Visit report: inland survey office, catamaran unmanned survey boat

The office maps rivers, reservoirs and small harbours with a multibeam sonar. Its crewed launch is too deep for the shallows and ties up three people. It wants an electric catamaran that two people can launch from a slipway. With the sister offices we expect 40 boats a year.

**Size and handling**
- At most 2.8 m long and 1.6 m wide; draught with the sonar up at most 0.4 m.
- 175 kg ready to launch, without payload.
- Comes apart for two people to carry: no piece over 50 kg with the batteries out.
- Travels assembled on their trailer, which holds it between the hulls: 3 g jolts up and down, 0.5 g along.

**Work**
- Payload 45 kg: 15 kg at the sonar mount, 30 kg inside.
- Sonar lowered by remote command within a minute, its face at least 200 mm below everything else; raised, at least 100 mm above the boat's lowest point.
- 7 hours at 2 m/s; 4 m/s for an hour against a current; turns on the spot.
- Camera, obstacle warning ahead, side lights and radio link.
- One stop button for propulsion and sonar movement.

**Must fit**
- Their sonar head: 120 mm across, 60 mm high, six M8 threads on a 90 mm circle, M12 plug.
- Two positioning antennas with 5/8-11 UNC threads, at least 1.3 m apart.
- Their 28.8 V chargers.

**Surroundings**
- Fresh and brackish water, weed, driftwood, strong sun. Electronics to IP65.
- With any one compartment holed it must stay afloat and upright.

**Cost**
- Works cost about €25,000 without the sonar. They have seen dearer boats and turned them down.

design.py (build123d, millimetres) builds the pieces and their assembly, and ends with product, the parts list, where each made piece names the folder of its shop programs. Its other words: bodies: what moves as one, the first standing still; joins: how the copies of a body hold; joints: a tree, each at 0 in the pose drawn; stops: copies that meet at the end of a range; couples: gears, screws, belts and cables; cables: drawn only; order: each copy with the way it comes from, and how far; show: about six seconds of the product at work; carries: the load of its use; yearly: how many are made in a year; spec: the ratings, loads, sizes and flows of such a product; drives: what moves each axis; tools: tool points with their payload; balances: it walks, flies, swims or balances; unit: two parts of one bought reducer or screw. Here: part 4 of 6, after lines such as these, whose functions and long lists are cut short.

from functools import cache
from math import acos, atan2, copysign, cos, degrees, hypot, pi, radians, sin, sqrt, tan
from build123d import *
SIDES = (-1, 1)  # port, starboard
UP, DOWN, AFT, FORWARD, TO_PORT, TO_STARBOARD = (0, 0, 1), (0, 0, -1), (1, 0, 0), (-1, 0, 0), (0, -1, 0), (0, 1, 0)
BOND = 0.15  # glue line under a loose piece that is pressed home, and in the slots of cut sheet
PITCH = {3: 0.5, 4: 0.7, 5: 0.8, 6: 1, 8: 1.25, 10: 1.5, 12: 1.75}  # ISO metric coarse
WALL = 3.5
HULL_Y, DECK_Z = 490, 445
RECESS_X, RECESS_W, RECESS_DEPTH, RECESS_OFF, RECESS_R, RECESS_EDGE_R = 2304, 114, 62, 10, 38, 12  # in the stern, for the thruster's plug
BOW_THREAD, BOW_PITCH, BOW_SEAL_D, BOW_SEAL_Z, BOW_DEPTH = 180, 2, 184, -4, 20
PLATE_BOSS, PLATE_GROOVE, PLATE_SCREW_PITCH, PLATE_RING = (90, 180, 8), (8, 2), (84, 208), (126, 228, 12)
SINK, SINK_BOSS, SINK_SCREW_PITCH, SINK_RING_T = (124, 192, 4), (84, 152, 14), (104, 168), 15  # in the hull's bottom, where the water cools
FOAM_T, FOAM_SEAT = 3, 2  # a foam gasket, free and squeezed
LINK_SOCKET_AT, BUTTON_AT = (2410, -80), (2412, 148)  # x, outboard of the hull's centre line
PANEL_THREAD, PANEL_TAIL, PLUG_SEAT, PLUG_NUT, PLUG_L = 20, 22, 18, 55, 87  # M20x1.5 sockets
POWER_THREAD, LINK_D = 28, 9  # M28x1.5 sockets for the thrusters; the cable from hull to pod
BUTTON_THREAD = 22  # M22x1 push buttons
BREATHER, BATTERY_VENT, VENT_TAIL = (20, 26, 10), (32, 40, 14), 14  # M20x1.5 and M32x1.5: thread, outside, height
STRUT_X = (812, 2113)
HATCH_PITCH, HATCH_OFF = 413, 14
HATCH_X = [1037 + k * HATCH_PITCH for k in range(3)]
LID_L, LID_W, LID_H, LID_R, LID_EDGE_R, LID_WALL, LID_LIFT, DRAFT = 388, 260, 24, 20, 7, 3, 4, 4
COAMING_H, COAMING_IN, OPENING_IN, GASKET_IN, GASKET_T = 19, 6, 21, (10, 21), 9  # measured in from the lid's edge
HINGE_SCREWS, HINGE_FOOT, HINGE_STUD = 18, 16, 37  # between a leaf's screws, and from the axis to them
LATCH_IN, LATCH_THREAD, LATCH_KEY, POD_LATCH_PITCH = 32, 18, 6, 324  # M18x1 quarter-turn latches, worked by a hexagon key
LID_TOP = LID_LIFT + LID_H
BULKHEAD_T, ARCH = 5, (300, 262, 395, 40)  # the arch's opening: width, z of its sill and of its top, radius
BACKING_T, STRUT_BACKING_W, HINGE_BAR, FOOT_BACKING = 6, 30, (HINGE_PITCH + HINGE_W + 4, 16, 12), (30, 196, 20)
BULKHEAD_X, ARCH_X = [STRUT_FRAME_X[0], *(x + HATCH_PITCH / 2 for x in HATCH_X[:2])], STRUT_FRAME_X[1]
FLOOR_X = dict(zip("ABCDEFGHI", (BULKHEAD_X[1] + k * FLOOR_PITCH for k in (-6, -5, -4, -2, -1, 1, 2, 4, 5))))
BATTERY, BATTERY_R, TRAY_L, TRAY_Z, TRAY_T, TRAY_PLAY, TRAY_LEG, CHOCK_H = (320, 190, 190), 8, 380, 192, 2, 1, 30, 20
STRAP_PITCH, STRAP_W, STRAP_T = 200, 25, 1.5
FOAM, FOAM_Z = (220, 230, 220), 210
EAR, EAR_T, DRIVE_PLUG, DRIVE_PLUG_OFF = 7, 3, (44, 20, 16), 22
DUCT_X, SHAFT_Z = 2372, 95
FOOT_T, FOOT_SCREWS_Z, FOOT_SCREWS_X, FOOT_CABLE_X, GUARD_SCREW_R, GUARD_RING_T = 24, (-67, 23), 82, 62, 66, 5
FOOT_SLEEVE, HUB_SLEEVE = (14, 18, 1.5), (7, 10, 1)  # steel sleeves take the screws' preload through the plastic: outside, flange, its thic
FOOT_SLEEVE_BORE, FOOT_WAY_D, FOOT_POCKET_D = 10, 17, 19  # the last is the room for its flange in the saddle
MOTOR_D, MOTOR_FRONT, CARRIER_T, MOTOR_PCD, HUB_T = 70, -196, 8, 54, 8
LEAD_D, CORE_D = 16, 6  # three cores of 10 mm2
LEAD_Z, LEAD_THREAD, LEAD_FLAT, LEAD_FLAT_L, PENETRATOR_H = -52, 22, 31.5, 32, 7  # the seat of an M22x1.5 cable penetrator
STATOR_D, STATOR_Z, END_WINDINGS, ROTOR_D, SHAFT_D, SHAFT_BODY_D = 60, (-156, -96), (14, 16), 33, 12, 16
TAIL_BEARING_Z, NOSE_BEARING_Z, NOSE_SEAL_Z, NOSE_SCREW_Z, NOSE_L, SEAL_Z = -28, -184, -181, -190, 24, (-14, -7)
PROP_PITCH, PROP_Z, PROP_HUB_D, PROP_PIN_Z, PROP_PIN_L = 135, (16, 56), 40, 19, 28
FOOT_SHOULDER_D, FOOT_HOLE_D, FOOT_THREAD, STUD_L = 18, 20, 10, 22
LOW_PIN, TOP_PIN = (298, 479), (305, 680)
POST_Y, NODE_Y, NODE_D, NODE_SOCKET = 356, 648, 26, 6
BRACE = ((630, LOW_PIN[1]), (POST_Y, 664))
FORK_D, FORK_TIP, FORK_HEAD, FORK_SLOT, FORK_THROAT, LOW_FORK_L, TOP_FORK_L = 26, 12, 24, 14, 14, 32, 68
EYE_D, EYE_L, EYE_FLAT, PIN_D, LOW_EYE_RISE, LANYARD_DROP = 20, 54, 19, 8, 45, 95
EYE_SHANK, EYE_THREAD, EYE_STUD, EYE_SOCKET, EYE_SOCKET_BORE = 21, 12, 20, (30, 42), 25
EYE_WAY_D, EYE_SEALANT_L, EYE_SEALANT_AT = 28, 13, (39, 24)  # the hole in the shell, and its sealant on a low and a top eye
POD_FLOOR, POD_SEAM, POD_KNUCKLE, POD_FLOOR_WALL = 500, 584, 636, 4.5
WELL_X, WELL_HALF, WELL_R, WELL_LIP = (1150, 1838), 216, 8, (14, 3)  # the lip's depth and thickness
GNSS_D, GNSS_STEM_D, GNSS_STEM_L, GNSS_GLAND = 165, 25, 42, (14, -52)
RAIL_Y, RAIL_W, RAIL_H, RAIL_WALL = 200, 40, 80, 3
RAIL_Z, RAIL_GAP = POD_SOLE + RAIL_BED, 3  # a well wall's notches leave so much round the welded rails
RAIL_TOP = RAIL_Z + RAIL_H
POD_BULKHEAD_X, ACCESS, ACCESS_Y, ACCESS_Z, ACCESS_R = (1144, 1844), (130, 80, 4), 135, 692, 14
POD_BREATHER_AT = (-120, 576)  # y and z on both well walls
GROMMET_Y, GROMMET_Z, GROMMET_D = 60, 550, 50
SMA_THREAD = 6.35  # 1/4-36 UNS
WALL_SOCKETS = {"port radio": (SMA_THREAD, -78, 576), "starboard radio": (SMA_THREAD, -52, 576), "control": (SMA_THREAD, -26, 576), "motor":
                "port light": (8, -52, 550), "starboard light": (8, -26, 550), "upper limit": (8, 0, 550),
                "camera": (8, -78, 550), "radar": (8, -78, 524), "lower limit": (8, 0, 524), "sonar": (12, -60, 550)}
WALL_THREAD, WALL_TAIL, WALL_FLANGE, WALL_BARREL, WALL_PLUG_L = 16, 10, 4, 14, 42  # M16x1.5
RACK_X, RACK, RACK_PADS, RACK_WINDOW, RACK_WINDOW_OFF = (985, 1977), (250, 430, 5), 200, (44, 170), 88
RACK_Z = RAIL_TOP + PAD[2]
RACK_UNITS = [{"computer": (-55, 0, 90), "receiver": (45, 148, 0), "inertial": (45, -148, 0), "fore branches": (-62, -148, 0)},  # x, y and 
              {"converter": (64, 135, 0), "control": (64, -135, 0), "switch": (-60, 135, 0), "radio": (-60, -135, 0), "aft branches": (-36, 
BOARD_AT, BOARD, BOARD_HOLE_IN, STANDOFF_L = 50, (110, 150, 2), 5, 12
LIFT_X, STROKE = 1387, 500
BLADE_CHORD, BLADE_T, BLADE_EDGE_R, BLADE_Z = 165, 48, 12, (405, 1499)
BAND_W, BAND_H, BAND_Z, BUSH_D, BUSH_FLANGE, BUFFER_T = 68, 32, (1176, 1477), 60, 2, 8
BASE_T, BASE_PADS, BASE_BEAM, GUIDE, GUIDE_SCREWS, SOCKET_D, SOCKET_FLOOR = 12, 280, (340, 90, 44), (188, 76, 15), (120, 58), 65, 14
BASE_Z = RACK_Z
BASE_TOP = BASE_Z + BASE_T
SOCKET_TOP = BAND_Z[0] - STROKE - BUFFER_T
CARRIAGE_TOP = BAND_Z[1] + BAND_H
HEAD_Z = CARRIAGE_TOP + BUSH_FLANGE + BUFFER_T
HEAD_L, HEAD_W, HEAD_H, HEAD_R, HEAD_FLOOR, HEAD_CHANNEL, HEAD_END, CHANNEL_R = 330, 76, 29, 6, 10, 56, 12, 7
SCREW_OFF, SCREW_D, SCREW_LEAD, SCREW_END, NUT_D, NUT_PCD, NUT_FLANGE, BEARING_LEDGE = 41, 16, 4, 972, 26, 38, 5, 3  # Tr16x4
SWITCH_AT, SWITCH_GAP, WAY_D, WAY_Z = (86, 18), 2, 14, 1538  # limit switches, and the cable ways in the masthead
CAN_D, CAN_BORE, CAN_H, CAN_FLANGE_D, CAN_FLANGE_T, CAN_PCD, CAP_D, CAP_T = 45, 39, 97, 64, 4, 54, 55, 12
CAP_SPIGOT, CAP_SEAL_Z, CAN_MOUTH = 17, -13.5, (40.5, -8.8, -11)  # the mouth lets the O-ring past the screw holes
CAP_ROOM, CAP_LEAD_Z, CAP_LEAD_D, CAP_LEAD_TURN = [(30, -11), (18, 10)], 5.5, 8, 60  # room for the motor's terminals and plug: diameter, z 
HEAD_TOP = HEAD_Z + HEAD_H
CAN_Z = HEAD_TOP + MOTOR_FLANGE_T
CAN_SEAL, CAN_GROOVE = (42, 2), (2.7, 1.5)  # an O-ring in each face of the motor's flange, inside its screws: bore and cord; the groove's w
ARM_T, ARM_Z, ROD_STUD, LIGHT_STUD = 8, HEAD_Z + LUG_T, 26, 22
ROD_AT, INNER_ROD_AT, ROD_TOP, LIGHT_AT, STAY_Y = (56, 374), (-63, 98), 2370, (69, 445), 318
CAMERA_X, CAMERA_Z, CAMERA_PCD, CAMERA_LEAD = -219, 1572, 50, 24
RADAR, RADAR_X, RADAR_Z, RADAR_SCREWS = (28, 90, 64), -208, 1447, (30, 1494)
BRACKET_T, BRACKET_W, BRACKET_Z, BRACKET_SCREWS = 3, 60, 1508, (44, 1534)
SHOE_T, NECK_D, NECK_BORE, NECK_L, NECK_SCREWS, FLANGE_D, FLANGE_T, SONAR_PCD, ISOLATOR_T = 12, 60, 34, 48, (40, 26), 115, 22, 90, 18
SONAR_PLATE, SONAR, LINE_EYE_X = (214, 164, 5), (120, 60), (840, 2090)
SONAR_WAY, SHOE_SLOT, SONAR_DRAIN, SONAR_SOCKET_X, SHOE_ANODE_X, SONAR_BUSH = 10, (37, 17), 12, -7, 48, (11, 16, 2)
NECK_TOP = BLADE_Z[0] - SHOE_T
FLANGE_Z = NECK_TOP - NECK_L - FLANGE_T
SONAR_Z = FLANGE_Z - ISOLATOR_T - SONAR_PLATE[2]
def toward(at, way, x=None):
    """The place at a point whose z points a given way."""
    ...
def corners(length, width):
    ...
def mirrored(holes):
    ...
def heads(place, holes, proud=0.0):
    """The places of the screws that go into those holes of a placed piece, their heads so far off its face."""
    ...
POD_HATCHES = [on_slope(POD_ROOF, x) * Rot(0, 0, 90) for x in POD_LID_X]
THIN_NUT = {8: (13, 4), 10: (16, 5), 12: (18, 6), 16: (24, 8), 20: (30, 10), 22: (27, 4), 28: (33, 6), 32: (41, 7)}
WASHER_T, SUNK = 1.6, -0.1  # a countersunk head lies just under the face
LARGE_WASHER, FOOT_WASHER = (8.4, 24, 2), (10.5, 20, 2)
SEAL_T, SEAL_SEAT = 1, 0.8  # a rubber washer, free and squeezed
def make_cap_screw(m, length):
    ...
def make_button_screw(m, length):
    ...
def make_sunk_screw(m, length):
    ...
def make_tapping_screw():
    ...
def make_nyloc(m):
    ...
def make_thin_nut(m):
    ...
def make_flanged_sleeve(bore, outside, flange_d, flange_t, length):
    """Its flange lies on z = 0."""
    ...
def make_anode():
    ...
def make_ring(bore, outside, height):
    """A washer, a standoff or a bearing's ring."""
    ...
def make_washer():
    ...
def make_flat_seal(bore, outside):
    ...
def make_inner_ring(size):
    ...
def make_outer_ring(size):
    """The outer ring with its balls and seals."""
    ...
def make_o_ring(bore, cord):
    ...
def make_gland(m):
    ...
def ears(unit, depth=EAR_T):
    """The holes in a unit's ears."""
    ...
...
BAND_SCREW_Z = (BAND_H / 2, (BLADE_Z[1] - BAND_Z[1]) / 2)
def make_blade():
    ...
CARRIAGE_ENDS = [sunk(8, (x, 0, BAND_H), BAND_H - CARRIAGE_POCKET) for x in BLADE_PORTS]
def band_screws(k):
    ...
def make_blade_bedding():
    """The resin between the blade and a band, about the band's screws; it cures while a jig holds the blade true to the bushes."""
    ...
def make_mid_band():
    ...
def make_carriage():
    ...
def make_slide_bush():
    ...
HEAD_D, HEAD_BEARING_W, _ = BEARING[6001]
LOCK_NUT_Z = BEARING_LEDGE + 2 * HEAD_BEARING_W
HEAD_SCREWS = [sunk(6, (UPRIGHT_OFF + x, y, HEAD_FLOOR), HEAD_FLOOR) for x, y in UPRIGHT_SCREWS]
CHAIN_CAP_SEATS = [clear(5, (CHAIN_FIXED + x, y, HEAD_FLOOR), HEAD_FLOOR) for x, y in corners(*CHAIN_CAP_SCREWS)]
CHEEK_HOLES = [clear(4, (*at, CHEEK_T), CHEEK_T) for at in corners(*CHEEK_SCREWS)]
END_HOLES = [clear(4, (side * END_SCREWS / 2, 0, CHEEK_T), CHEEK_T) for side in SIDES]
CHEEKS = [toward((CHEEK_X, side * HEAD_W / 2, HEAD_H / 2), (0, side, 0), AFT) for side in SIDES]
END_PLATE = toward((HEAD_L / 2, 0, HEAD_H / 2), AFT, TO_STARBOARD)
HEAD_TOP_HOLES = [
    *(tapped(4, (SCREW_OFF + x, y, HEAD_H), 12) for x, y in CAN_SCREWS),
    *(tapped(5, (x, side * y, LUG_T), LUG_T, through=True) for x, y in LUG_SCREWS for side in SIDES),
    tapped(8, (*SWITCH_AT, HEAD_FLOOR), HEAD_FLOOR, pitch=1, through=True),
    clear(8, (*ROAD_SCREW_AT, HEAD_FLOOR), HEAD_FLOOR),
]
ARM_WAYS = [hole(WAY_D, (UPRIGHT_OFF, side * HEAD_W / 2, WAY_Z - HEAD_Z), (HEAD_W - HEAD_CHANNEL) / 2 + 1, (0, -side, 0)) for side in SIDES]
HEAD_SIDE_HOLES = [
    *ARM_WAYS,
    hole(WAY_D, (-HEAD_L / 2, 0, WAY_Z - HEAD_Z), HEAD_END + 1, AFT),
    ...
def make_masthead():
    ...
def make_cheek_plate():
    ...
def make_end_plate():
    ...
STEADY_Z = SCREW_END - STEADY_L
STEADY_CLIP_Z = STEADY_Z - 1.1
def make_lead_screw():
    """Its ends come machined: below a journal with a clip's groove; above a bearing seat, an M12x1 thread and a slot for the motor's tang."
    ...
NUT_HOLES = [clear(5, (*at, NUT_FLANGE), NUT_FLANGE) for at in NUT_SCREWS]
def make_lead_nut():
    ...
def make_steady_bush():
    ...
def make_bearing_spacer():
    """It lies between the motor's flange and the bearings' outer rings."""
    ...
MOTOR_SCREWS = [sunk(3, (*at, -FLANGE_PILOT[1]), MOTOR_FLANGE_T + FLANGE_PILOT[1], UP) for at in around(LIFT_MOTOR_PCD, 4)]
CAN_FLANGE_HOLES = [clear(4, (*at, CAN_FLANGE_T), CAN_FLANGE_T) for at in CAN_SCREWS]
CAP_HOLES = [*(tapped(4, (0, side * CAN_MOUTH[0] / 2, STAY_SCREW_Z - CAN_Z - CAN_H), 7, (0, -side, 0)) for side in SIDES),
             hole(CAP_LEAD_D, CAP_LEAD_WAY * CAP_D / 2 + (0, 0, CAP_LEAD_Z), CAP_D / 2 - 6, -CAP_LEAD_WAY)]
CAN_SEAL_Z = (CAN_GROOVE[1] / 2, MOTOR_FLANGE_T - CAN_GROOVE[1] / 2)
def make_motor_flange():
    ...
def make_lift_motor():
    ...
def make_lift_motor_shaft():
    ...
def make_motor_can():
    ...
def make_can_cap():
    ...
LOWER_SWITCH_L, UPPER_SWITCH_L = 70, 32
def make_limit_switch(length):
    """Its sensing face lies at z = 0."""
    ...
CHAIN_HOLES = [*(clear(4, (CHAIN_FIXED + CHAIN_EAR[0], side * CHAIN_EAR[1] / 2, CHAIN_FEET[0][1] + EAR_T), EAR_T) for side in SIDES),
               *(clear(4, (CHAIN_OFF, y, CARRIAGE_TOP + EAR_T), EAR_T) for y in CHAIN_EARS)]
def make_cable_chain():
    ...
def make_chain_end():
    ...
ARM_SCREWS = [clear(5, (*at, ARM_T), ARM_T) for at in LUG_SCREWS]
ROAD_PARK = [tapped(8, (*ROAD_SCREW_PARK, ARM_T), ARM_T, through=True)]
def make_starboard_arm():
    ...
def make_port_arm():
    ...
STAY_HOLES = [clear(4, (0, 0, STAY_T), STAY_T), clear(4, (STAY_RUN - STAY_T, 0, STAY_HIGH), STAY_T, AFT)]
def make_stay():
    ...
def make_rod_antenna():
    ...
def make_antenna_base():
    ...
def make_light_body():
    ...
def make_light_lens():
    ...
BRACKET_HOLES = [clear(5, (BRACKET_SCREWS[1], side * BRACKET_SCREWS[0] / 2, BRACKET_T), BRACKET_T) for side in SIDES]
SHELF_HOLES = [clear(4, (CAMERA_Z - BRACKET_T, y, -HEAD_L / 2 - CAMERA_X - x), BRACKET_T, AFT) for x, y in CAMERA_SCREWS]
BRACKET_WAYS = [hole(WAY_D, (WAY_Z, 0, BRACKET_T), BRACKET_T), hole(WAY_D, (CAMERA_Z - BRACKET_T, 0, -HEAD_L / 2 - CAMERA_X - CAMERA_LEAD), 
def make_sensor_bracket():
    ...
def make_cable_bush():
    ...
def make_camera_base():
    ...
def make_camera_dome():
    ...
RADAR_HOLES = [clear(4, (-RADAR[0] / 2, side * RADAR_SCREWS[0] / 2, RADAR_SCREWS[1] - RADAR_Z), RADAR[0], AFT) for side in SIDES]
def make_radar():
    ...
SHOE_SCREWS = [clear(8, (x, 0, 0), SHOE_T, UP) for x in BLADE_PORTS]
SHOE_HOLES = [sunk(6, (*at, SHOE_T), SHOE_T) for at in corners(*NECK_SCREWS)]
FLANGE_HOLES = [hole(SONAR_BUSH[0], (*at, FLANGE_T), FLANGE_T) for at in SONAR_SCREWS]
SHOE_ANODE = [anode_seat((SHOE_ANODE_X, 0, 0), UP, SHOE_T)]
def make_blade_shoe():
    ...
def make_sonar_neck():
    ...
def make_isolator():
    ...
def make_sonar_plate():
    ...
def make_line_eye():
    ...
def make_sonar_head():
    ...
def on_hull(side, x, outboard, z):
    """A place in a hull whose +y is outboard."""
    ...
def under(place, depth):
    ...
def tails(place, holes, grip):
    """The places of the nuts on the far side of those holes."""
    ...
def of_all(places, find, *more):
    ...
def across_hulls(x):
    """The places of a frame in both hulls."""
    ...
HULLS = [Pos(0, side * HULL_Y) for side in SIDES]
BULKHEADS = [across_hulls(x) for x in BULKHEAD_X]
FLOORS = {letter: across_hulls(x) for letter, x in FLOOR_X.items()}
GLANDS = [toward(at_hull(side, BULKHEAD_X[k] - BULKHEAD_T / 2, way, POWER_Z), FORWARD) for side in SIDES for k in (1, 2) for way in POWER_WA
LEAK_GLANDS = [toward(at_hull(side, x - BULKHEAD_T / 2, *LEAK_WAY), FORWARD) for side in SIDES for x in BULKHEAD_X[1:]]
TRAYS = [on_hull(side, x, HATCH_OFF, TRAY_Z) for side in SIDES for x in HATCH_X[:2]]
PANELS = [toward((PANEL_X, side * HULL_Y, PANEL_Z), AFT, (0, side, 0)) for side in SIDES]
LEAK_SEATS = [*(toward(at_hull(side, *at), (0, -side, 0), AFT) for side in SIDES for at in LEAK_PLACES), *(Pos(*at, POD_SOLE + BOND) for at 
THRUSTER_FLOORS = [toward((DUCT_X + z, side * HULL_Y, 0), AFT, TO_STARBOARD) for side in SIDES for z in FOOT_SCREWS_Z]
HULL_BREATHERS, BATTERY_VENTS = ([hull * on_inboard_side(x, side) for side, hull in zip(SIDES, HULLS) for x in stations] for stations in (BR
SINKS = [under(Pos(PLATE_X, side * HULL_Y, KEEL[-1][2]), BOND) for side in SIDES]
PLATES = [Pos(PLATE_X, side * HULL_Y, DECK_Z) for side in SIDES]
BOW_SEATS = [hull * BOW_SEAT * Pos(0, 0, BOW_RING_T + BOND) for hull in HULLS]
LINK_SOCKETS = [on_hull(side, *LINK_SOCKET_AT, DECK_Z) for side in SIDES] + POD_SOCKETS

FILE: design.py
POWER_SOCKETS = [Pos(0, side * (HULL_Y + RECESS_OFF) - RECESS_OFF) * RECESS_WALL for side in SIDES]
BUTTONS = [on_hull(side, *BUTTON_AT, DECK_Z) for side in SIDES]
BUTTON_SEATS = [*BUTTONS, STOP_SEAT]

LIDS = [on_hull(side, x, HATCH_OFF, DECK_Z) for side in SIDES for x in HATCH_X] + POD_HATCHES
LID_LATCHES = [*[HULL_LATCHES] * 6, FRONT_LATCHES, AFT_LATCHES]
LATCHES = [lid * latch for lid, places in zip(LIDS, LID_LATCHES) for latch in places]
HINGE_PLACES = [lid * hinge for lid in LIDS[:-1] for hinge in HINGES]

THRUSTERS = [toward((DUCT_X, side * HULL_Y, SHAFT_Z), AFT, TO_STARBOARD) for side in SIDES]
MOTORS = [place * Rot(0, 0, side * 45) for side, place in zip(SIDES, THRUSTERS)]  # the lead leaves inboard
LEAD_SEATS = [place * toward((0, LEAD_FLAT, LEAD_Z), TO_STARBOARD) for place in MOTORS]

STRUTS = [Location((x, 0, 0), (0, 0, 90 - 90 * side)) for side in SIDES for x in STRUT_X]
FEET = [strut * Pos(0, y, DECK_Z) for strut in STRUTS for y in (POST_Y, NODE_Y)]
STRUT_STUDS = [under(foot, BACKING_T - FOOT_SEAT) for foot in FEET]
PINS = [(x, side * y, z) for side in SIDES for x in STRUT_X for y, z in (LOW_PIN, TOP_PIN)]
EYES = LOW_EYES + TOP_EYES

WELL_WALLS = [toward((x, 0, 0), AFT, TO_STARBOARD) for x in POD_BULKHEAD_X]
WALL_SEATS = {name: toward((POD_BULKHEAD_X[0] + BULKHEAD_T / 2, y, z), AFT) if name == "sonar" else toward((POD_BULKHEAD_X[1] - BULKHEAD_T / 2, y, z), FORWARD)
              for name, (_, y, z) in WALL_SOCKETS.items()}
COAX_SEATS, SIGNAL_SEATS, HYBRID_SEATS = ([place for name, place in WALL_SEATS.items() if WALL_SOCKETS[name][0] == m] for m in (SMA_THREAD, 8, 12))
ACCESS_PANELS = [toward((POD_BULKHEAD_X[1] - BULKHEAD_T / 2 - FOAM_SEAT, side * ACCESS_Y, ACCESS_Z), FORWARD, TO_PORT) for side in SIDES]
POD_BREATHERS = [toward((x - side * BULKHEAD_T / 2, *POD_BREATHER_AT), (-side, 0, 0)) for side, x in zip(SIDES, POD_BULKHEAD_X)]
PADS = [Pos(x + u, v, RAIL_TOP) for x, pitch in ((RACK_X[0], RACK_PADS), (RACK_X[1], RACK_PADS), (LIFT_X, BASE_PADS)) for u, v in corners(pitch, 2 * RAIL_Y)]
RACKS = [Pos(x, 0, RACK_Z) for x in RACK_X]
BOXES = {unit: RACKS[k] * on_rack(k, unit) for k in (0, 1) for unit in RACK_UNITS[k]}
BOARD_PLACE = RACKS[1] * Pos(BOARD_AT, 0, STANDOFF_L)


def on_lift(x, y, z):
    return Pos(LIFT_X + x, y, z)


BASE, MASTHEAD, SHOE, NECK = (on_lift(0, 0, z) for z in (BASE_Z, HEAD_Z, NECK_TOP, FLANGE_Z))
BANDS = [on_lift(0, 0, z) for z in BAND_Z]
HEAD_PLATE_SCREWS = of_all([MASTHEAD * cheek for cheek in CHEEKS], heads, CHEEK_HOLES) + heads(MASTHEAD * END_PLATE, END_HOLES)
HEAD_BEARINGS = [on_lift(SCREW_OFF, 0, HEAD_Z + BEARING_LEDGE + z) for z in (0, HEAD_BEARING_W)]
LEAD_NUT, MOTOR_FLANGE, CAN = (on_lift(SCREW_OFF, 0, z) for z in (CARRIAGE_TOP, HEAD_TOP, CAN_Z))
CAP = CAN * Pos(0, 0, CAN_H)
LOWER_SWITCH_Z = BAND_Z[0] - STROKE - SWITCH_GAP
STAYS = [on_lift(SCREW_OFF, side * STAY_Y, ARM_Z + ARM_T) * Rot(0, 0, -90 * side) for side in SIDES]
RODS = [on_lift(x, y, ARM_Z + ARM_T) for x, y in ((ROD_AT[0], -ROD_AT[1]), ROD_AT, INNER_ROD_AT)]
LIGHTS = [on_lift(LIGHT_AT[0], side * LIGHT_AT[1], ARM_Z + ARM_T) * Rot(0, 0, turn) for side, turn in zip(SIDES, (180, 180 - 112.5))]
BRACKET = toward((LIFT_X - HEAD_L / 2, 0, 0), FORWARD, UP)
RADAR_PLACE = on_lift(RADAR_X, 0, RADAR_Z)
SONAR_SOCKET = on_lift(SONAR_SOCKET_X, 0, SONAR_Z)
ANODE_SEATS = [*of_all(SINKS, heads, SINK_ANODE), *of_all(MOTORS, heads, NOSE_HOLES[-1:]), *heads(SHOE, SHOE_ANODE)]

if __name__ == "__main__":
    assembly = Compound(children=[
        *[place * make_hull() for place in HULLS],  # Hull
        HULLS[0] * make_port_deck(),  # Port deck-1
        HULLS[1] * make_starboard_deck(),  # Starboard deck-1
        *[place * make_hull_seam() for place in HULLS],  # Hull seam adhesive
        HULLS[0] * make_port_strip(),  # Port rubbing strip-1
        HULLS[1] * make_starboard_strip(),  # Starboard rubbing strip-1
        *[place * make_bow_ring() for place in BOW_SEATS],  # Bow ring
        *[place * make_bow_cover() for place in BOW_SEATS],  # Bow cover
        *[place * Pos(0, 0, BOW_SEAL_Z) * make_o_ring(180, 2) for place in BOW_SEATS],  # Bow O-ring
        *[hull * ALONG_KEEL * make_keelson() for hull in HULLS],  # Keelson
        *[place * make_fore_bulkhead() for place in BULKHEADS[0]],  # Fore bulkhead
        *[place * make_mid_bulkhead() for place in BULKHEADS[1]],  # Mid bulkhead
        *[place * make_aft_bulkhead() for place in BULKHEADS[2]],  # Aft bulkhead
        *[place * make_strut_arch() for place in across_hulls(ARCH_X)],  # Strut arch
        *[place * make_floor("A") for place in FLOORS["A"]],  # Floor A
        *[place * make_floor("B") for place in FLOORS["B"]],  # Floor B
        *[place * make_floor("C") for place in FLOORS["C"]],  # Floor C
        *[place * make_floor("D") for place in FLOORS["D"]],  # Floor D
        *[place * make_floor("E") for place in FLOORS["E"]],  # Floor E
        *[place * make_floor("F") for place in FLOORS["F"]],  # Floor F
        *[place * make_floor("G") for place in FLOORS["G"]],  # Floor G
        *[place * make_floor("H") for place in FLOORS["H"]],  # Floor H
        *[place * make_floor("I") for place in FLOORS["I"]],  # Floor I
        *[place * make_frame_adhesive() for place in HULLS],  # Frame adhesive
        *[place * make_thruster_floor() for place in THRUSTER_FLOORS],  # Thruster floor
        *[place * make_thruster_floor_adhesive() for place in THRUSTER_FLOORS],  # Thruster floor adhesive
        *[place * make_gland(16) for place in GLANDS],  # Bulkhead gland
        *[place * make_gland(12) for place in LEAK_GLANDS],  # Leak line gland
        *[hull * Pos(BULKHEAD_X[0] - BULKHEAD_T / 2 - BOND, 0, FOAM_Z) * make_buoyancy_block() for hull in HULLS],  # Buoyancy block
        *[place * make_tray_bed() for place in TRAYS],  # Tray bed
        *[place * make_battery_tray() for place in TRAYS],  # Battery tray
        *[place * Pos(side * (BATTERY[0] + CHOCK[0]) / 2, 0, TRAY_T) * make_chock() for place in TRAYS for side in SIDES],  # Chock
        *[place * Pos(0, 0, TRAY_T) * make_battery() for place in TRAYS],  # Battery
        *[place * Pos(side * STRAP_PITCH / 2, 0) * make_strap() for place in TRAYS for side in SIDES],  # Battery strap
        *[place * make_panel_bed() for place in PANELS],  # Panel bed
        *[place * make_switch_panel() for place in PANELS],  # Switch panel
        *[place * PANEL_UNITS["fuses"] * make_unit("fuses") for place in PANELS],  # Fuse block
        *[place * PANEL_UNITS["contactor"] * make_unit("contactor") for place in PANELS],  # Contactor
        *[place * make_cap_screw(4, 8) for place in of_all(PANELS, heads, PANEL_HOLES, EAR_T)],  # Panel screw
        *[place * make_leak_sensor() for place in LEAK_SEATS],  # Leak sensor
        *[place * make_heat_sink() for place in SINKS],  # Heat sink
        *[place * Pos(0, 0, -WALL - 2 * BOND - SINK_RING_T) * make_sink_backing() for place in SINKS],  # Sink backing
        *[place * make_sunk_screw(4, 16) for place in of_all(SINKS, heads, SINK_SCREWS, SUNK)],  # Sink screw
        *[place * DRIVE_SEAT * make_unit("drive") for place in SINKS],  # Motor drive
        *[place * make_cap_screw(4, 8) for place in of_all(SINKS, heads, SINK_HOLES, EAR_T)],  # Drive screw
        *[place * make_anode() for place in ANODE_SEATS],  # Anode
        *[place * make_deck_plate() for place in PLATES],  # Deck plate
        *[place * make_plate_gasket() for place in PLATES],  # Plate gasket
        *[place * Pos(0, 0, -WALL - BOND - PLATE_RING[2]) * make_plate_backing() for place in PLATES],  # Plate backing
        *[place * make_sunk_screw(4, 12) for place in of_all(PLATES, heads, PLATE_SCREWS, SUNK)],  # Plate screw
        *[place * make_socket(PANEL_THREAD) for place in LINK_SOCKETS],  # Link socket
        *[place * make_socket(POWER_THREAD) for place in POWER_SOCKETS],  # Thruster socket
        *[place * make_plug(PANEL_THREAD) for place in LINK_SOCKETS],  # Link plug
        *[place * make_coupling(PANEL_THREAD) for place in LINK_SOCKETS],  # Link plug ring
        *[place * make_plug_nut(PANEL_THREAD, LINK_D) for place in LINK_SOCKETS],  # Link plug nut
        *[place * make_plug(POWER_THREAD) for place in POWER_SOCKETS],  # Thruster plug
        *[place * make_coupling(POWER_THREAD) for place in POWER_SOCKETS],  # Thruster plug ring
        *[place * make_plug_nut(POWER_THREAD, LEAD_D) for place in POWER_SOCKETS],  # Thruster plug nut
        *[place * make_button() for place in BUTTONS],  # Power button
        STOP_SEAT * make_button(),  # Stop button-1
        *[place * make_flat_seal(BUTTON_THREAD, 30) for place in BUTTON_SEATS],  # Button seal
        *[under(place, WALL) * make_thin_nut(BUTTON_THREAD) for place in BUTTON_SEATS],  # Button nut
        *[place * make_flat_seal(PANEL_THREAD, 26) for place in LINK_SOCKETS],  # Panel seal
        *[under(place, WALL) * make_thin_nut(PANEL_THREAD) for place in LINK_SOCKETS],  # Panel nut
        *[place * make_flat_seal(POWER_THREAD, 34) for place in POWER_SOCKETS],  # Thruster socket seal
        *[under(place, WALL) * make_thin_nut(POWER_THREAD) for place in POWER_SOCKETS],  # Thruster socket nut
        *[Pos(0, side * (HULL_Y + RECESS_OFF) - RECESS_OFF) * make_socket_hood() for side in SIDES],  # Socket hood
        *[place * make_vent(*BREATHER) for place in HULL_BREATHERS + POD_BREATHERS],  # Breather
        *[place * make_flat_seal(*BREATHER[:2]) for place in HULL_BREATHERS + POD_BREATHERS],  # Breather seal
        *[under(place, WALL) * make_thin_nut(BREATHER[0]) for place in HULL_BREATHERS],  # Breather nut
        *[place * make_vent(*BATTERY_VENT) for place in BATTERY_VENTS],  # Battery vent
        *[place * make_flat_seal(*BATTERY_VENT[:2]) for place in BATTERY_VENTS],  # Battery vent seal
        *[under(place, WALL) * make_thin_nut(BATTERY_VENT[0]) for place in BATTERY_VENTS],  # Battery vent nut
        *[place * make_coaming() for place in LIDS],  # Coaming
        *[place * make_hull_lid() for place in LIDS[:6]],  # Hull lid
        LIDS[6] * make_front_lid(),  # Front pod lid-1
        LIDS[7] * make_aft_lid(),  # Aft pod lid-1
        *[place * Pos(0, 0, LID_TOP - LID_WALL - GASKET_T) * make_gasket() for place in LIDS],  # Lid gasket
        *[place * HINGE_BACKING * make_hinge_backing() for place in LIDS[:-1]],  # Hinge backing
        *[place * make_hinge_foot() for place in HINGE_PLACES[:12]],  # Hull hinge foot
        *[place * make_hinge_strap() for place in HINGE_PLACES[:12]],  # Hull hinge strap
        *[place * make_hinge_foot() for place in HINGE_PLACES[12:]],  # Pod hinge foot
        *[place * make_hinge_strap() for place in HINGE_PLACES[12:]],  # Pod hinge strap
        *[place * Pos(0, HINGE_STUD, LID_TOP) * make_hinge_pad() for place in HINGE_PLACES],  # Hinge pad
        *[place * make_button_screw(4, 12) for place in of_all(HINGE_PLACES, heads, FOOT_HOLES)],  # Hinge screw
        *[place * make_nyloc(4) for place in of_all(LIDS[:-1], tails, STUD_HOLES, LID_WALL)],  # Hinge nut
        *[place * make_latch_housing() for place in LATCHES],  # Latch housing
        *[place * make_latch_pawl() for place in LATCHES],  # Latch pawl
        *[place * make_flat_seal(LATCH_THREAD, 26) for place in LATCHES],  # Latch seal
        *[place * make_latch_bezel() for place in LATCHES],  # Latch bezel
        *[hull * Pos(DUCT_X + z, 0, FOOT_BACKING_Z) * make_thruster_backing() for hull in HULLS for z in FOOT_SCREWS_Z],  # Thruster backing
        *[place * make_duct() for place in THRUSTERS],  # Duct
        *[place * make_flanged_sleeve(FOOT_SLEEVE_BORE, *FOOT_SLEEVE, FOOT_T + WALL + BOND) for place in of_all(THRUSTERS, heads, DUCT_FOOT_HOLES)],  # Foot sleeve
        *[place * make_cap_screw(8, 40) for place in of_all(THRUSTERS, heads, DUCT_FOOT_HOLES, FOOT_SLEEVE[2])],  # Thruster screw
        *[place * make_weed_guard() for place in MOTORS],  # Weed guard
        *[place * make_tapping_screw() for place in of_all(MOTORS, heads, GUARD_HOLES)],  # Guard screw
        *[place * make_motor_housing() for place in MOTORS],  # Motor housing
        *[place * make_shaft_guard() for place in MOTORS],  # Shaft guard
        *[place * make_flat_seal(LEAD_THREAD, 30) for place in LEAD_SEATS],  # Penetrator seal
        *[place * make_penetrator() for place in LEAD_SEATS],  # Penetrator
        *[place * make_nose_cap() for place in MOTORS],  # Nose cap
        *[place * Pos(0, 0, NOSE_SEAL_Z) * make_o_ring(56, 2) for place in MOTORS],  # Nose O-ring
        *[place * make_sunk_screw(4, 12) for place in of_all(MOTORS, heads, NOSE_SCREWS, SUNK)],  # Nose screw
        *[place * make_seal_carrier() for place in MOTORS],  # Seal carrier
        *[place * Pos(0, 0, CARRIER_SEAL_Z) * make_o_ring(28, 2) for place in MOTORS],  # Carrier O-ring
        *[place * Pos(0, 0, z) * make_lip_seal() for place in MOTORS for z in SEAL_Z],  # Lip seal
        *[place * make_flanged_sleeve(4.3, *HUB_SLEEVE, HUB_T) for place in of_all(THRUSTERS, heads, HUB_HOLES)],  # Hub sleeve
        *[place * make_cap_screw(4, 25) for place in of_all(THRUSTERS, heads, HUB_HOLES, HUB_SLEEVE[2])],  # Hub screw
        *[place * make_stator() for place in MOTORS],  # Thruster stator
        *[place * Pos(0, 0, STATOR_Z[0]) * make_rotor() for place in MOTORS],  # Thruster rotor
        *[place * make_motor_shaft() for place in THRUSTERS],  # Motor shaft
        *[place * make_wear_sleeve() for place in THRUSTERS],  # Wear sleeve
        *[place * Pos(0, 0, TAIL_BEARING_Z) * make_outer_ring(6201) for place in MOTORS],  # Tail bearing outer
        *[place * Pos(0, 0, TAIL_BEARING_Z) * make_inner_ring(6201) for place in MOTORS],  # Tail bearing inner
        *[place * Pos(0, 0, NOSE_BEARING_Z) * make_outer_ring(6001) for place in MOTORS],  # Nose bearing outer
        *[place * Pos(0, 0, NOSE_BEARING_Z) * make_inner_ring(6001) for place in MOTORS],  # Nose bearing inner
        *[place * Pos(0, 0, CLIP_Z) * make_circlip() for place in THRUSTERS],  # Shaft clip
        *[place * toward((-PROP_PIN_L / 2, 0, PROP_PIN_Z), AFT) * make_drive_pin() for place in THRUSTERS],  # Drive pin
        THRUSTERS[0] * make_port_propeller(),  # Port propeller-1
        THRUSTERS[1] * make_starboard_propeller(),  # Starboard propeller-1
        *[place * Pos(0, 0, PROP_Z[1]) * make_washer() for place in THRUSTERS],  # Propeller washer
        *[place * Pos(0, 0, PROP_Z[1] + WASHER_T) * make_nyloc(8) for place in THRUSTERS],  # Propeller nut
        *[place * toward((0, LOW_PIN[0] + LOW_FORK_L, LOW_PIN[1]), TO_STARBOARD, FORWARD) * make_base_tube() for place in STRUTS],  # Strut base
        *[place * Pos(0, POST_Y, LOW_PIN[1]) * make_post() for place in STRUTS],  # Strut post
        *[place * toward((0, *BRACE[0]), Vector(0, *BRACE[1]) - (0, *BRACE[0]), FORWARD) * make_brace() for place in STRUTS],  # Strut brace
        *[place * Pos(0, POST_Y, DECK_Z) * make_inner_foot() for place in STRUTS],  # Inner foot
        *[place * Pos(0, NODE_Y, DECK_Z) * make_outer_foot() for place in STRUTS],  # Outer foot
        *[place * toward((0, *LOW_PIN), TO_STARBOARD, AFT) * make_low_fork() for place in STRUTS],  # Low fork
        *[place * toward((0, *TOP_PIN), TO_STARBOARD, AFT) * make_top_fork() for place in STRUTS],  # Top fork
        *[on_hull(side, x, 0, DECK_Z - WALL - BOND - BACKING_T) * make_strut_backing() for side in SIDES for x in STRUT_X],  # Strut backing
        *[place * make_foot_sealant() for place in FEET],  # Foot sealant
        *[place * make_ring(*FOOT_WASHER) for place in STRUT_STUDS],  # Foot washer
        *[place * Pos(0, 0, FOOT_WASHER[2]) * make_nyloc(FOOT_THREAD) for place in STRUT_STUDS],  # Foot nut
        *[place * make_pod_eye() for place in LOW_EYES[::2]],  # Pod eye
        *[place * make_aft_eye() for place in LOW_EYES[1::2]],  # Aft eye
        *[place * make_top_eye() for place in TOP_EYES],  # Top eye
        *[place * Pos(0, 0, EYE_L) * make_eye_socket() for place in EYES],  # Eye socket

        *[place * Pos(0, 0, EYE_SEALANT_AT[n // 4]) * make_ring(EYE_D + 0.2, EYE_WAY_D - 0.2, EYE_SEALANT_L) for n, place in enumerate(EYES)],  # Eye sealant
        *[toward((x - PIN_GRIP / 2, y, z), FORWARD) * make_strut_pin() for x, y, z in PINS],  # Strut pin
        *[toward((x - PIN_GRIP / 2 + PIN_SHANK, y, z), AFT) * make_ring(6.4, 12, WASHER_T) for x, y, z in PINS],  # Pin washer
        *[toward((x - PIN_GRIP / 2 + PIN_SHANK + WASHER_T, y, z), AFT) * make_nyloc(6) for x, y, z in PINS],  # Pin nut
        Location() * make_pod_top(),  # Pod top-1
        Location() * make_pod_bottom(),  # Pod bottom-1
        Location() * make_pod_seam(),  # Pod seam adhesive-1
        *[Pos(0, side * RAIL_Y, RAIL_Z) * make_pod_rail() for side in SIDES],  # Pod rail
        *[Pos(0, side * RAIL_Y, RAIL_Z) * make_rail_bed() for side in SIDES],  # Rail bed
        *[toward((x, 0, 0), AFT, TO_STARBOARD) * make_cross_frame() for x in STRUT_X],  # Cross frame
        *[place * make_pad() for place in PADS],  # Rail pad
        WELL_WALLS[0] * make_fore_well_wall(),  # Fore well wall-1
        WELL_WALLS[1] * make_aft_well_wall(),  # Aft well wall-1
        WELL_WALLS[0] * make_wall_adhesive(0),  # Fore wall adhesive-1
        WELL_WALLS[1] * make_wall_adhesive(1),  # Aft wall adhesive-1
        *[toward((0, side * (WELL_HALF + WELL_LIP[1] / 2), 0), TO_PORT, AFT) * make_well_lip() for side in SIDES],  # Well lip
        *[place * Pos(GROMMET_Y, GROMMET_Z) * make_grommet() for place in WELL_WALLS],  # Grommet
        *[place * make_wall_socket(SMA_THREAD) for place in COAX_SEATS],  # Coax socket
        *[place * make_wall_plug(SMA_THREAD) for place in COAX_SEATS],  # Coax plug
        *[place * make_wall_socket(8) for place in SIGNAL_SEATS],  # Signal socket
        *[place * make_wall_plug(8) for place in SIGNAL_SEATS],  # Signal plug
        *[place * make_wall_socket(12) for place in HYBRID_SEATS],  # Hybrid socket
        *[place * make_wall_plug(12) for place in HYBRID_SEATS],  # Hybrid plug
        *[place * make_access_panel() for place in ACCESS_PANELS],  # Access panel
        *[place * Pos(0, 0, -FOAM_SEAT) * make_access_gasket() for place in ACCESS_PANELS],  # Access gasket
        *[place * make_button_screw(4, 20) for place in of_all(ACCESS_PANELS, heads, ACCESS_HOLES)],  # Access screw
        *[place * make_nyloc(4) for place in of_all(ACCESS_PANELS, tails, ACCESS_HOLES, ACCESS[2] + FOAM_SEAT + BULKHEAD_T)],  # Access nut
        RACKS[0] * make_fore_rack(),  # Fore rack-1
        RACKS[1] * make_aft_rack(),  # Aft rack-1
        *[place * make_cap_screw(8, 16) for place in of_all(RACKS, heads, RACK_SCREWS)],  # Rack screw
        BOXES["computer"] * make_unit("computer"),  # Computer-1
        BOXES["receiver"] * make_unit("receiver"),  # GNSS receiver-1
        BOXES["inertial"] * make_unit("inertial"),  # Inertial unit-1
        BOXES["converter"] * make_unit("converter"),  # Converter-1
        BOXES["control"] * make_unit("control"),  # Control receiver-1
        BOXES["switch"] * make_unit("switch"),  # Ethernet hub-1
        BOXES["radio"] * make_unit("radio"),  # Data radio-1
        *[BOXES[unit] * make_unit("fore branches") for unit in ("fore branches", "aft branches")],  # Branch fuses
        *[place * make_cap_screw(4, 8) for unit, box in BOXES.items() for place in heads(box, ears(unit))],  # Unit screw
        *[place * make_ring(3, 4.2, STANDOFF_L) for place in heads(RACKS[1], STANDOFF_HOLES, -RACK[2])],  # Standoff
        BOARD_PLACE * make_control_board(),  # Control board-1
        *[place * make_cap_screw(3, 8) for place in heads(BOARD_PLACE, BOARD_HOLES)],  # Board screw
        *[place * make_gnss_stem() for place in GNSS_SEATS],  # GNSS stem
        *[under(place, WALL) * make_ring(*LARGE_WASHER) for place in GNSS_SEATS],  # Stem washer
        *[under(place, WALL + LARGE_WASHER[2]) * make_nyloc(8) for place in GNSS_SEATS],  # Stem nut
        *[place * Pos(0, 0, GNSS_STEM_L) * make_gnss_antenna() for place in GNSS_SEATS],  # GNSS antenna
        *[place * Pos(GNSS_PLUG[0], 0, GNSS_STEM_L) * make_antenna_plug() for place in GNSS_SEATS],  # Antenna plug
        *[place * make_gland(12) for place in GNSS_GLANDS],  # Deck gland
        *[under(place, WALL) * make_thin_nut(12) for place in GNSS_GLANDS],  # Gland nut
        *[under(Pos(x, 0, POD_FLOOR), 0) * make_line_eye() for x in LINE_EYE_X],  # Line eye
        BASE * make_lift_base(),  # Lift base-1
        *[place * make_washer() for place in heads(BASE, BASE_SCREWS)],  # Base washer
        *[place * make_cap_screw(8, 25) for place in heads(BASE, BASE_SCREWS, WASHER_T)],  # Base screw
        on_lift(0, 0, BASE_TOP) * make_blade_guide(),  # Blade guide-1
        *[place * make_cap_screw(5, 25) for place in heads(on_lift(0, 0, BASE_TOP), GUIDE_HOLES)],  # Guide screw
        *[on_lift(x, 0, BASE_TOP) * make_upright_socket() for x in UPRIGHTS],  # Upright socket
        *[place * make_cap_screw(6, 25) for place in heads(BASE, SOCKET_SCREWS)],  # Socket screw
        *[on_lift(x, 0, UPRIGHT_Z[0]) * make_upright() for x in UPRIGHTS],  # Upright
        on_lift(UPRIGHTS[0], 0, HEAD_Z) * make_chain_cap(),  # Chain cap-1
        on_lift(UPRIGHTS[0], 0, HEAD_Z - CHAIN_CAP_DEPTH) * make_chain_cap_bush(),  # Chain cap bush-1
        on_lift(UPRIGHTS[1], 0, HEAD_Z) * make_upright_plug(),  # Upright cap-1
        *[on_lift(x, 0, z) * make_buffer() for z in (SOCKET_TOP, HEAD_Z - BUFFER_T) for x in UPRIGHTS],  # Buffer
        on_lift(0, 0, BLADE_Z[0]) * make_blade(),  # Blade-1
        BANDS[0] * make_mid_band(),  # Mid band-1
        BANDS[1] * make_carriage(),  # Carriage-1
        *[place * Pos(0, 0, z) * make_blade_bedding() for place, z in zip(BANDS, BAND_SCREW_Z)],  # Blade bedding
        *[place * Pos(x, 0) * make_slide_bush() for place in BANDS for x in UPRIGHTS],  # Slide bush
        *[place * make_sunk_screw(6, 20) for k in (0, 1) for place in heads(BANDS[k], band_screws(k), SUNK)],  # Band screw
        *[place * make_sunk_screw(8, 25) for place in heads(BANDS[1], CARRIAGE_ENDS, SUNK)],  # Carriage screw
        on_lift(SCREW_OFF, 0, 0) * make_lead_screw(),  # Lead screw-1
        LEAD_NUT * make_lead_nut(),  # Lead nut-1
        *[place * make_button_screw(5, 12) for place in heads(LEAD_NUT, NUT_HOLES)],  # Lead nut screw
        on_lift(SCREW_OFF, 0, STEADY_Z) * make_steady_bush(),  # Steady bush-1
        on_lift(SCREW_OFF, 0, STEADY_CLIP_Z) * make_e_clip(8),  # Steady clip-1
        MASTHEAD * make_masthead(),  # Masthead-1
        *[place * make_sunk_screw(6, 20) for place in heads(MASTHEAD, HEAD_SCREWS, SUNK)],  # Masthead screw
        *[place * make_cap_screw(5, 20) for place in heads(MASTHEAD, CHAIN_CAP_SEATS)],  # Chain cap screw
        *[MASTHEAD * place * make_cheek_plate() for place in CHEEKS],  # Cheek plate
        MASTHEAD * END_PLATE * make_end_plate(),  # End plate-1
        *[place * make_button_screw(4, 8) for place in HEAD_PLATE_SCREWS],  # Head plate screw
        *[place * make_outer_ring(6001) for place in HEAD_BEARINGS],  # Screw bearing outer
        *[place * make_inner_ring(6001) for place in HEAD_BEARINGS],  # Screw bearing inner
        on_lift(SCREW_OFF, 0, HEAD_Z + LOCK_NUT_Z) * make_bearing_spacer(),  # Bearing spacer-1
        on_lift(SCREW_OFF, 0, HEAD_Z + LOCK_NUT_Z) * make_thin_nut(12),  # Lock nut-1
        MOTOR_FLANGE * make_motor_flange(),  # Motor flange-1
        *[MOTOR_FLANGE * Pos(0, 0, z) * make_o_ring(*CAN_SEAL) for z in CAN_SEAL_Z],  # Flange O-ring
        CAN * make_lift_motor(),  # Lift motor-1
        CAN * make_lift_motor_shaft(),  # Lift motor shaft-1
        *[place * make_sunk_screw(3, 12) for place in heads(MOTOR_FLANGE, MOTOR_SCREWS, SUNK)],  # Lift motor screw
        CAN * make_motor_can(),  # Motor can-1
        *[place * make_cap_screw(4, 20) for place in heads(CAN, CAN_FLANGE_HOLES)],  # Can screw
        CAP * make_can_cap(),  # Can cap-1
        CAP * Pos(0, 0, CAP_SEAL_Z) * make_o_ring(35, 2),  # Can O-ring-1
        under(heads(CAP, CAP_HOLES)[-1], -2) * make_ring(5.8, CAP_LEAD_D + 0.8, 12),  # Lead sleeve-1
        on_lift(*SWITCH_AT, LOWER_SWITCH_Z) * make_limit_switch(LOWER_SWITCH_L),  # Lower limit sensor-1
        under(on_lift(*SWITCH_AT, CARRIAGE_TOP), -SWITCH_GAP) * make_limit_switch(UPPER_SWITCH_L),  # Upper limit sensor-1
        *[on_lift(*SWITCH_AT, z) * make_thin_nut(8) for z in (BASE_TOP + GUIDE[2], HEAD_Z + HEAD_FLOOR)],  # Sensor nut
        on_lift(0, 0, 0) * make_cable_chain(),  # Cable chain-1
        on_lift(0, 0, 0) * make_chain_end(),  # Cable chain end-1
        *[place * make_cap_screw(4, 8) for place in heads(on_lift(0, 0, 0), CHAIN_HOLES)],  # Chain screw
        on_lift(0, 0, ARM_Z) * make_port_arm(),  # Port arm-1
        on_lift(0, 0, ARM_Z) * make_starboard_arm(),  # Starboard arm-1
        *[place * make_cap_screw(5, 16) for place in heads(on_lift(0, 0, ARM_Z), mirrored(ARM_SCREWS) + ARM_SCREWS)],  # Arm screw
        heads(on_lift(0, 0, ARM_Z), mirrored(ROAD_PARK))[0] * make_cap_screw(8, 30),  # Road screw-1
        *[place * make_stay() for place in STAYS],  # Stay
        *[place * make_cap_screw(4, 16) for place in of_all(STAYS, heads, STAY_HOLES[:1])],  # Stay foot screw
        *[place * make_cap_screw(4, 10) for place in of_all(STAYS, heads, STAY_HOLES[1:])],  # Stay screw
        *[under(place, ARM_T) * make_nyloc(4) for place in STAYS],  # Stay nut
        *[place * make_antenna_base() for place in RODS],  # Antenna base
        *[place * make_rod_antenna() for place in RODS],  # Rod antenna
        *[under(place, ARM_T) * make_thin_nut(16) for place in RODS],  # Antenna nut
        LIGHTS[0] * make_light_body(),  # Port light-1
        LIGHTS[0] * make_light_lens(),  # Port lens-1
        LIGHTS[1] * make_light_body(),  # Starboard light-1
        LIGHTS[1] * make_light_lens(),  # Starboard lens-1
        *[under(place, ARM_T) * make_thin_nut(10) for place in LIGHTS],  # Light nut
        BRACKET * make_sensor_bracket(),  # Sensor bracket-1
        *[place * make_cable_bush() for place in heads(BRACKET, BRACKET_WAYS) + heads(MASTHEAD, ARM_WAYS)],  # Cable bush
        *[place * make_cap_screw(5, 10) for place in heads(BRACKET, BRACKET_HOLES)],  # Bracket screw
        on_lift(CAMERA_X, 0, CAMERA_Z) * make_camera_base(),  # Camera-1
        on_lift(CAMERA_X, 0, CAMERA_Z) * make_camera_dome(),  # Camera dome-1
        *[place * make_cap_screw(4, 8) for place in heads(BRACKET, SHELF_HOLES)],  # Camera screw
        RADAR_PLACE * make_radar(),  # Radar-1
        *[place * make_cap_screw(4, 35) for place in heads(RADAR_PLACE, RADAR_HOLES, -4)],  # Radar screw
        *[place * make_nyloc(4) for place in tails(RADAR_PLACE, RADAR_HOLES, RADAR[0] + BRACKET_T)],  # Radar nut
        SHOE * make_blade_shoe(),  # Blade shoe-1
        *[place * make_cap_screw(8, 30) for place in heads(SHOE, SHOE_SCREWS)],  # Shoe screw
        NECK * make_sonar_neck(),  # Sonar neck-1
        *[place * make_sunk_screw(6, 25) for place in heads(SHOE, SHOE_HOLES, SUNK)],  # Neck screw
        on_lift(0, 0, FLANGE_Z - ISOLATOR_T) * make_isolator(),  # Isolator-1
        on_lift(0, 0, SONAR_Z) * make_sonar_plate(),  # Sonar plate-1
        on_lift(0, 0, SONAR_Z) * make_sonar_head(),  # Sonar head-1
        SONAR_SOCKET * make_wall_plug(12),  # Sonar plug-1
        *[place * make_flanged_sleeve(8.2, SONAR_BUSH[0] - 0.2, *SONAR_BUSH[1:], FLANGE_T) for place in heads(NECK, FLANGE_HOLES)],  # Sonar bush
        *[place * make_cap_screw(8, 60) for place in heads(NECK, FLANGE_HOLES, SONAR_BUSH[2])],  # Sonar screw
    ])


# ---------------------------------------------------------------- the list of pieces
YELLOW, GREY, BLACK, BLUE = "#f5a614 paint", "#3a3a3c paint", "#1d1d1f anodised aluminium", "#2340d8 plastic"
AL, SHEET_AL, STEEL, ACETAL = "aluminium 6061-T6", "aluminium 5052-H32", "stainless steel 316", "acetal (POM)"


def thread(male, d, pitch, start, end, at=(0, 0)):
    return {"male": male, "d": d, "pitch": pitch, "from": [*at, start], "to": [*at, end]}


def threads_of(holes):
    return [{"male": False, "d": h["tap"], "pitch": h["pitch"], "from": list(h["at"]),
             "to": list(Vector(h["at"]) + Vector(h["along"]) * h["tap_depth"])} for h in holes if "tap" in h]


def made(material, finish, *names, **more):
    return {name: {"folder": name.lower().replace(" ", "_"), "material": material, "finish": finish, **more} for name in names}


def standard(part, *names, finish="stainless steel"):
    return {name: {"bought": part, "finish": finish} for name in names}


def bought(name, what, material, finish, grams, *threads, **more):
    return {name: {"bought": what, "material": material, "finish": finish, "grams": grams, **({"threads": list(threads)} if threads else {}), **more}}


def connector(name, m, what, grams):
    plug = f"circular plug IP68, {what}"
    return {
        **bought(f"{name} socket", f"circular panel socket M{m} IP68, {what}", "PA6", "black plastic", grams[0], thread(True, m, 1.5, 0, -PANEL_TAIL),
                 thread(True, m, 1.5, 4, PLUG_SEAT)),
        **bought(f"{name} plug", plug, "PA6", "black plastic", grams[1]),
        **bought(f"{name} plug ring", plug, "PA6", BLUE, grams[2], thread(False, m, 1.5, 5, PLUG_SEAT)),
        **bought(f"{name} plug nut", plug, "PA6", BLUE, grams[3]),
    }


def wall_plug(name, m, pitch, what):
    return bought(f"{name} plug", f"plug {what}", "TPU", "black plastic", round(1.2 * m), thread(False, m, pitch, WALL_FLANGE + 2, WALL_BARREL))


def wall_connector(name, m, pitch, what):
    threads = thread(True, WALL_THREAD, 1.5, 0, -WALL_TAIL), thread(True, m, pitch, WALL_FLANGE, WALL_BARREL)
    return {**bought(f"{name} socket", f"bulkhead socket {what}", STEEL, "stainless steel", 20, *threads), **wall_plug(name, m, pitch, what)}


def vent(name, what, size, grams):
    m, outside, _ = size
    return {**bought(name, what, "PA6", "black plastic", grams, thread(True, m, 1.5, 0, -VENT_TAIL)),
            **bought(f"{name} seal", f"flat gasket {m} x {outside} x 1", "rubber EPDM", "black rubber", m / 64)}


def hinge_leaves(name, finish):
    what, studs = f"{name.lower()} torque hinge 32 wide, 1.5 N m, stainless", [(side * HINGE_SCREWS / 2, HINGE_STUD) for side in SIDES]
    return {**bought(f"{name} hinge foot", what, STEEL, finish, 23),
            **bought(f"{name} hinge strap", what, STEEL, finish, 45, *(thread(True, 4, 0.7, LID_TOP, LID_TOP - 9, at) for at in studs))}


def side_light(name, colour):
    what = f"{colour} LED side light 12 V 1 W, 112.5 degrees, IP67"
    return {**bought(f"{name} light", what, "PC", "light grey plastic", 90, thread(True, 10, 1, 0, -LIGHT_STUD)), **bought(f"{name} lens", what, "PC", f"{colour} plastic", 12)}


LATCH, THRUSTER_MOTOR = "quarter-turn latch M18 for a 6 mm hexagon key, with detents and stops, stainless, IP66", "frameless brushless motor 60 x 60, 28.8 V 1500 W, 4000 rpm"
LEAD_SET, GEAR_MOTOR = "lead screw Tr16x4, stainless, machined ends, with polymer flange nut", "planetary gear motor 36 mm 24 V 60 W, 27:1, with Hall encoder"
ANTENNA, CAMERA = "omnidirectional antenna with N-type bulkhead base", "dome network camera 12 V 6 W, IP67"
CHAIN = "cable chain 24 x 26, pitch 30, radius 48, with pivoting end brackets"
ADHESIVE = "marine polyurethane structural adhesive, for bond lines of 0.5 to 3"
BEDDING, SEALANT = "elastic marine polyurethane adhesive with its primer, Shore A 50, for beds of 3 to 6", "polyurethane adhesive sealant"

PIECES = {
    **made("ASA", GREY, "Hull", "Pod bottom"),
    **made("ASA", YELLOW, "Port deck", "Starboard deck", "Hull lid", "Front pod lid", "Aft pod lid", "Pod top", "Coaming"),
    **made("ABS", YELLOW, "Bow ring", threads=[thread(False, BOW_THREAD, BOW_PITCH, -10, -BOW_DEPTH)]),
    **made(AL, "#a9a9ab anodised aluminium", "Bow cover", threads=[thread(True, BOW_THREAD, BOW_PITCH, -11, -BOW_DEPTH)]),
    **made("ABS", "light grey plastic", "Keelson", "Fore bulkhead", "Mid bulkhead", "Aft bulkhead", "Strut arch", *(f"Floor {letter}" for letter in FLOOR_X), "Thruster floor"),
    **made("ABS", YELLOW, "Fore well wall", "Aft well wall", "Well lip", "Access panel"),
    **made("foam", "black foam", "Buoyancy block", "Chock", "Lid gasket", "Plate gasket", "Access gasket"),
    **made(SHEET_AL, "aluminium", "Battery tray", "Switch panel", "Fore rack", "Aft rack"),
    **made(AL, "aluminium", "Hinge backing", "Strut backing", "Plate backing"),
    **made(AL, "anodised aluminium", "Deck plate", "Sink backing", "Heat sink", "Motor housing", "Nose cap", "Seal carrier"),
    **made(AL, "anodised aluminium", "Motor flange", "Motor can", "Can cap", "Bearing spacer", "Sonar neck"),
    **made("ASA", "white plastic", "Duct"),
    **made("PA12", "white plastic", "Weed guard", "Port propeller", "Starboard propeller", "Shaft guard"),
    **made("PA12", "dark grey plastic", "Socket hood"),
    **made(STEEL, "stainless steel", "Strut base", "Strut post", "Strut brace", "Low fork", "Top fork", "Stay", "Sensor bracket", "Thruster backing"),
    **made(STEEL, "stainless steel", "Cheek plate", "End plate"),
    **made(STEEL, "stainless steel", "Motor shaft", threads=[thread(True, 8, 1.25, PROP_Z[1], SHAFT_END)]),
    **made(STEEL, "stainless steel", "Inner foot", "Outer foot", threads=[thread(True, FOOT_THREAD, PITCH[FOOT_THREAD], FOOT_SEAT - 4, FOOT_SEAT - STUD_L)]),
    **made(STEEL, "stainless steel", "Pod eye", "Aft eye", "Top eye", threads=[thread(True, EYE_THREAD, PITCH[EYE_THREAD], EYE_END + 4, EYE_END + EYE_STUD)]),
    **made(STEEL, "stainless steel", "Strut pin", threads=[thread(True, 6, 1, -PIN_SHANK - PIN_RELIEF, PIN_TIP)]),
    **made(STEEL, "stainless steel", "GNSS stem", threads=[thread(True, 8, 1.25, -3, -GNSS_STUD), thread(True, GNSS_THREAD, 2.309, GNSS_STEM_L + 4, GNSS_STEM_L + GNSS_THREAD_L)]),
    **made(AL, "black paint", "Pod rail", "Rail pad", "Cross frame"),
    **made(AL, "black paint", "Eye socket", threads=threads_of(EYE_SOCKET_HOLES)),
    **made(AL, BLACK, "Lift base", "Upright socket", "Upright", "Upright cap", "Chain cap", "Mid band", "Carriage", "Port arm", "Starboard arm", "Blade shoe", "Sonar plate"),
    **made("aluminium 6063-T6", BLACK, "Blade"),
    **made(AL, BLACK, "Masthead", threads=threads_of(HEAD_TOP_HOLES + HEAD_SIDE_HOLES)),
    **made(ACETAL, "black plastic", "Blade guide", threads=threads_of(GUIDE_SWITCH)),
    **made(ACETAL, "black plastic", "Slide bush", "Steady bush", "Isolator"),
    **made("rubber EPDM", "black rubber", "Buffer"),
    **made("FR4", "green", "Control board"),
    **bought("Port rubbing strip", "EPDM rubbing strip 39 x 16, cut to length", "rubber EPDM", "black rubber", 1200),
    **bought("Starboard rubbing strip", "EPDM rubbing strip 39 x 16, cut to length", "rubber EPDM", "black rubber", 1200),
    **bought("Battery", "lithium-polymer battery pack 28.8 V 50 Ah 45 A, in a hard case, IP67, with protection board, thermistor and a 50 A fuse at its plug", "ABS", "dark grey plastic", 15000),
    **bought("Battery strap", "cam-buckle webbing strap 25 mm", "fabric", "black fabric", 55),
    **bought("Fuse block", "fuse block 58 V with two 50 A and one 10 A fuses and a negative bar", "PA6", "black plastic", 260),
    **bought("Contactor", "sealed contactor 100 A, coil 24 to 36 V 2 W with suppressor", "PA6", "black plastic", 190),
    **bought("Motor drive", "sensorless brushless motor drive 18 to 42 V 90 A, potted, for a cold plate, with keyed plugs", AL, BLACK, 620),
    **bought("Leak sensor", "water leak sensor with two probes, 5 V", "ABS", "white plastic", 15),
    **connector("Link", PANEL_THREAD, "9 poles 10 A", (28, 30, 9, 10)),
    **connector("Thruster", POWER_THREAD, "3 poles 70 A, 100 A for a minute", (60, 70, 14, 14)),
    **wall_connector("Coax", SMA_THREAD, 0.706, "SMA, IP67"),
    **wall_connector("Signal", 8, 1, "M8, 6 poles 1.5 A, IP67"),
    **wall_connector("Hybrid", 12, 1, "M12 hybrid, 4 poles 6 A and 4 for data, IP67"),
    **wall_plug("Sonar", 12, 1, "M12 hybrid, 4 poles 6 A and 4 for data, IP68 under water"),
    **bought("Thruster socket nut", "lock nut M28x1.5 for a panel socket", "PA6", "black plastic", 4, thread(False, POWER_THREAD, 1.5, 0, THIN_NUT[POWER_THREAD][1])),
    **bought("Power button", "latching push button 22 mm, two poles, 36 V 10 A, IP67", "PA6", BLUE, 26, thread(True, BUTTON_THREAD, 1, 0, -PANEL_TAIL)),
    **bought("Stop button", "latching emergency stop button 22 mm, 36 V 6 A, IP67", "PA6", "red plastic", 26, thread(True, BUTTON_THREAD, 1, 0, -PANEL_TAIL)),
    **bought("Button nut", "nut M22x1 for a push button", STEEL, "stainless steel", 8, thread(False, BUTTON_THREAD, 1, 0, THIN_NUT[22][1])),
    **hinge_leaves("Hull", "black paint"),
    **hinge_leaves("Pod", "stainless steel"),
    **bought("Latch housing", LATCH, STEEL, "stainless steel", 22, thread(True, LATCH_THREAD, 1, -LID_WALL, 5)),
    **bought("Latch pawl", LATCH, STEEL, "stainless steel", 24),
    **bought("Latch bezel", "ring nut M18x1 for a quarter-turn latch", STEEL, "stainless steel", 10, thread(False, LATCH_THREAD, 1, SEAL_SEAT, 5)),
    **bought("Latch seal", "flat gasket 18 x 26 x 1", "rubber EPDM", "black rubber", 0.4),
    **bought("Hinge pad", "flat gasket 32 x 14 x 1 for a torque hinge", "rubber EPDM", "black rubber", 0.5),
    **bought("Button seal", "flat gasket 22 x 30 x 1", "rubber EPDM", "black rubber", 0.4),
    **bought("Panel seal", "flat gasket 20 x 26 x 1", "rubber EPDM", "black rubber", 0.3),
    **bought("Thruster socket seal", "flat gasket 28 x 34 x 1", "rubber EPDM", "black rubber", 0.4),
    **bought("Thruster stator", THRUSTER_MOTOR, "copper", "copper", 850),
    **bought("Thruster rotor", THRUSTER_MOTOR, "mild steel S235", "blackened steel", 290),

    **bought("Lip seal", "radial shaft seal 14 x 24 x 7 NBR, stainless spring", "rubber NBR", "black rubber", 3),
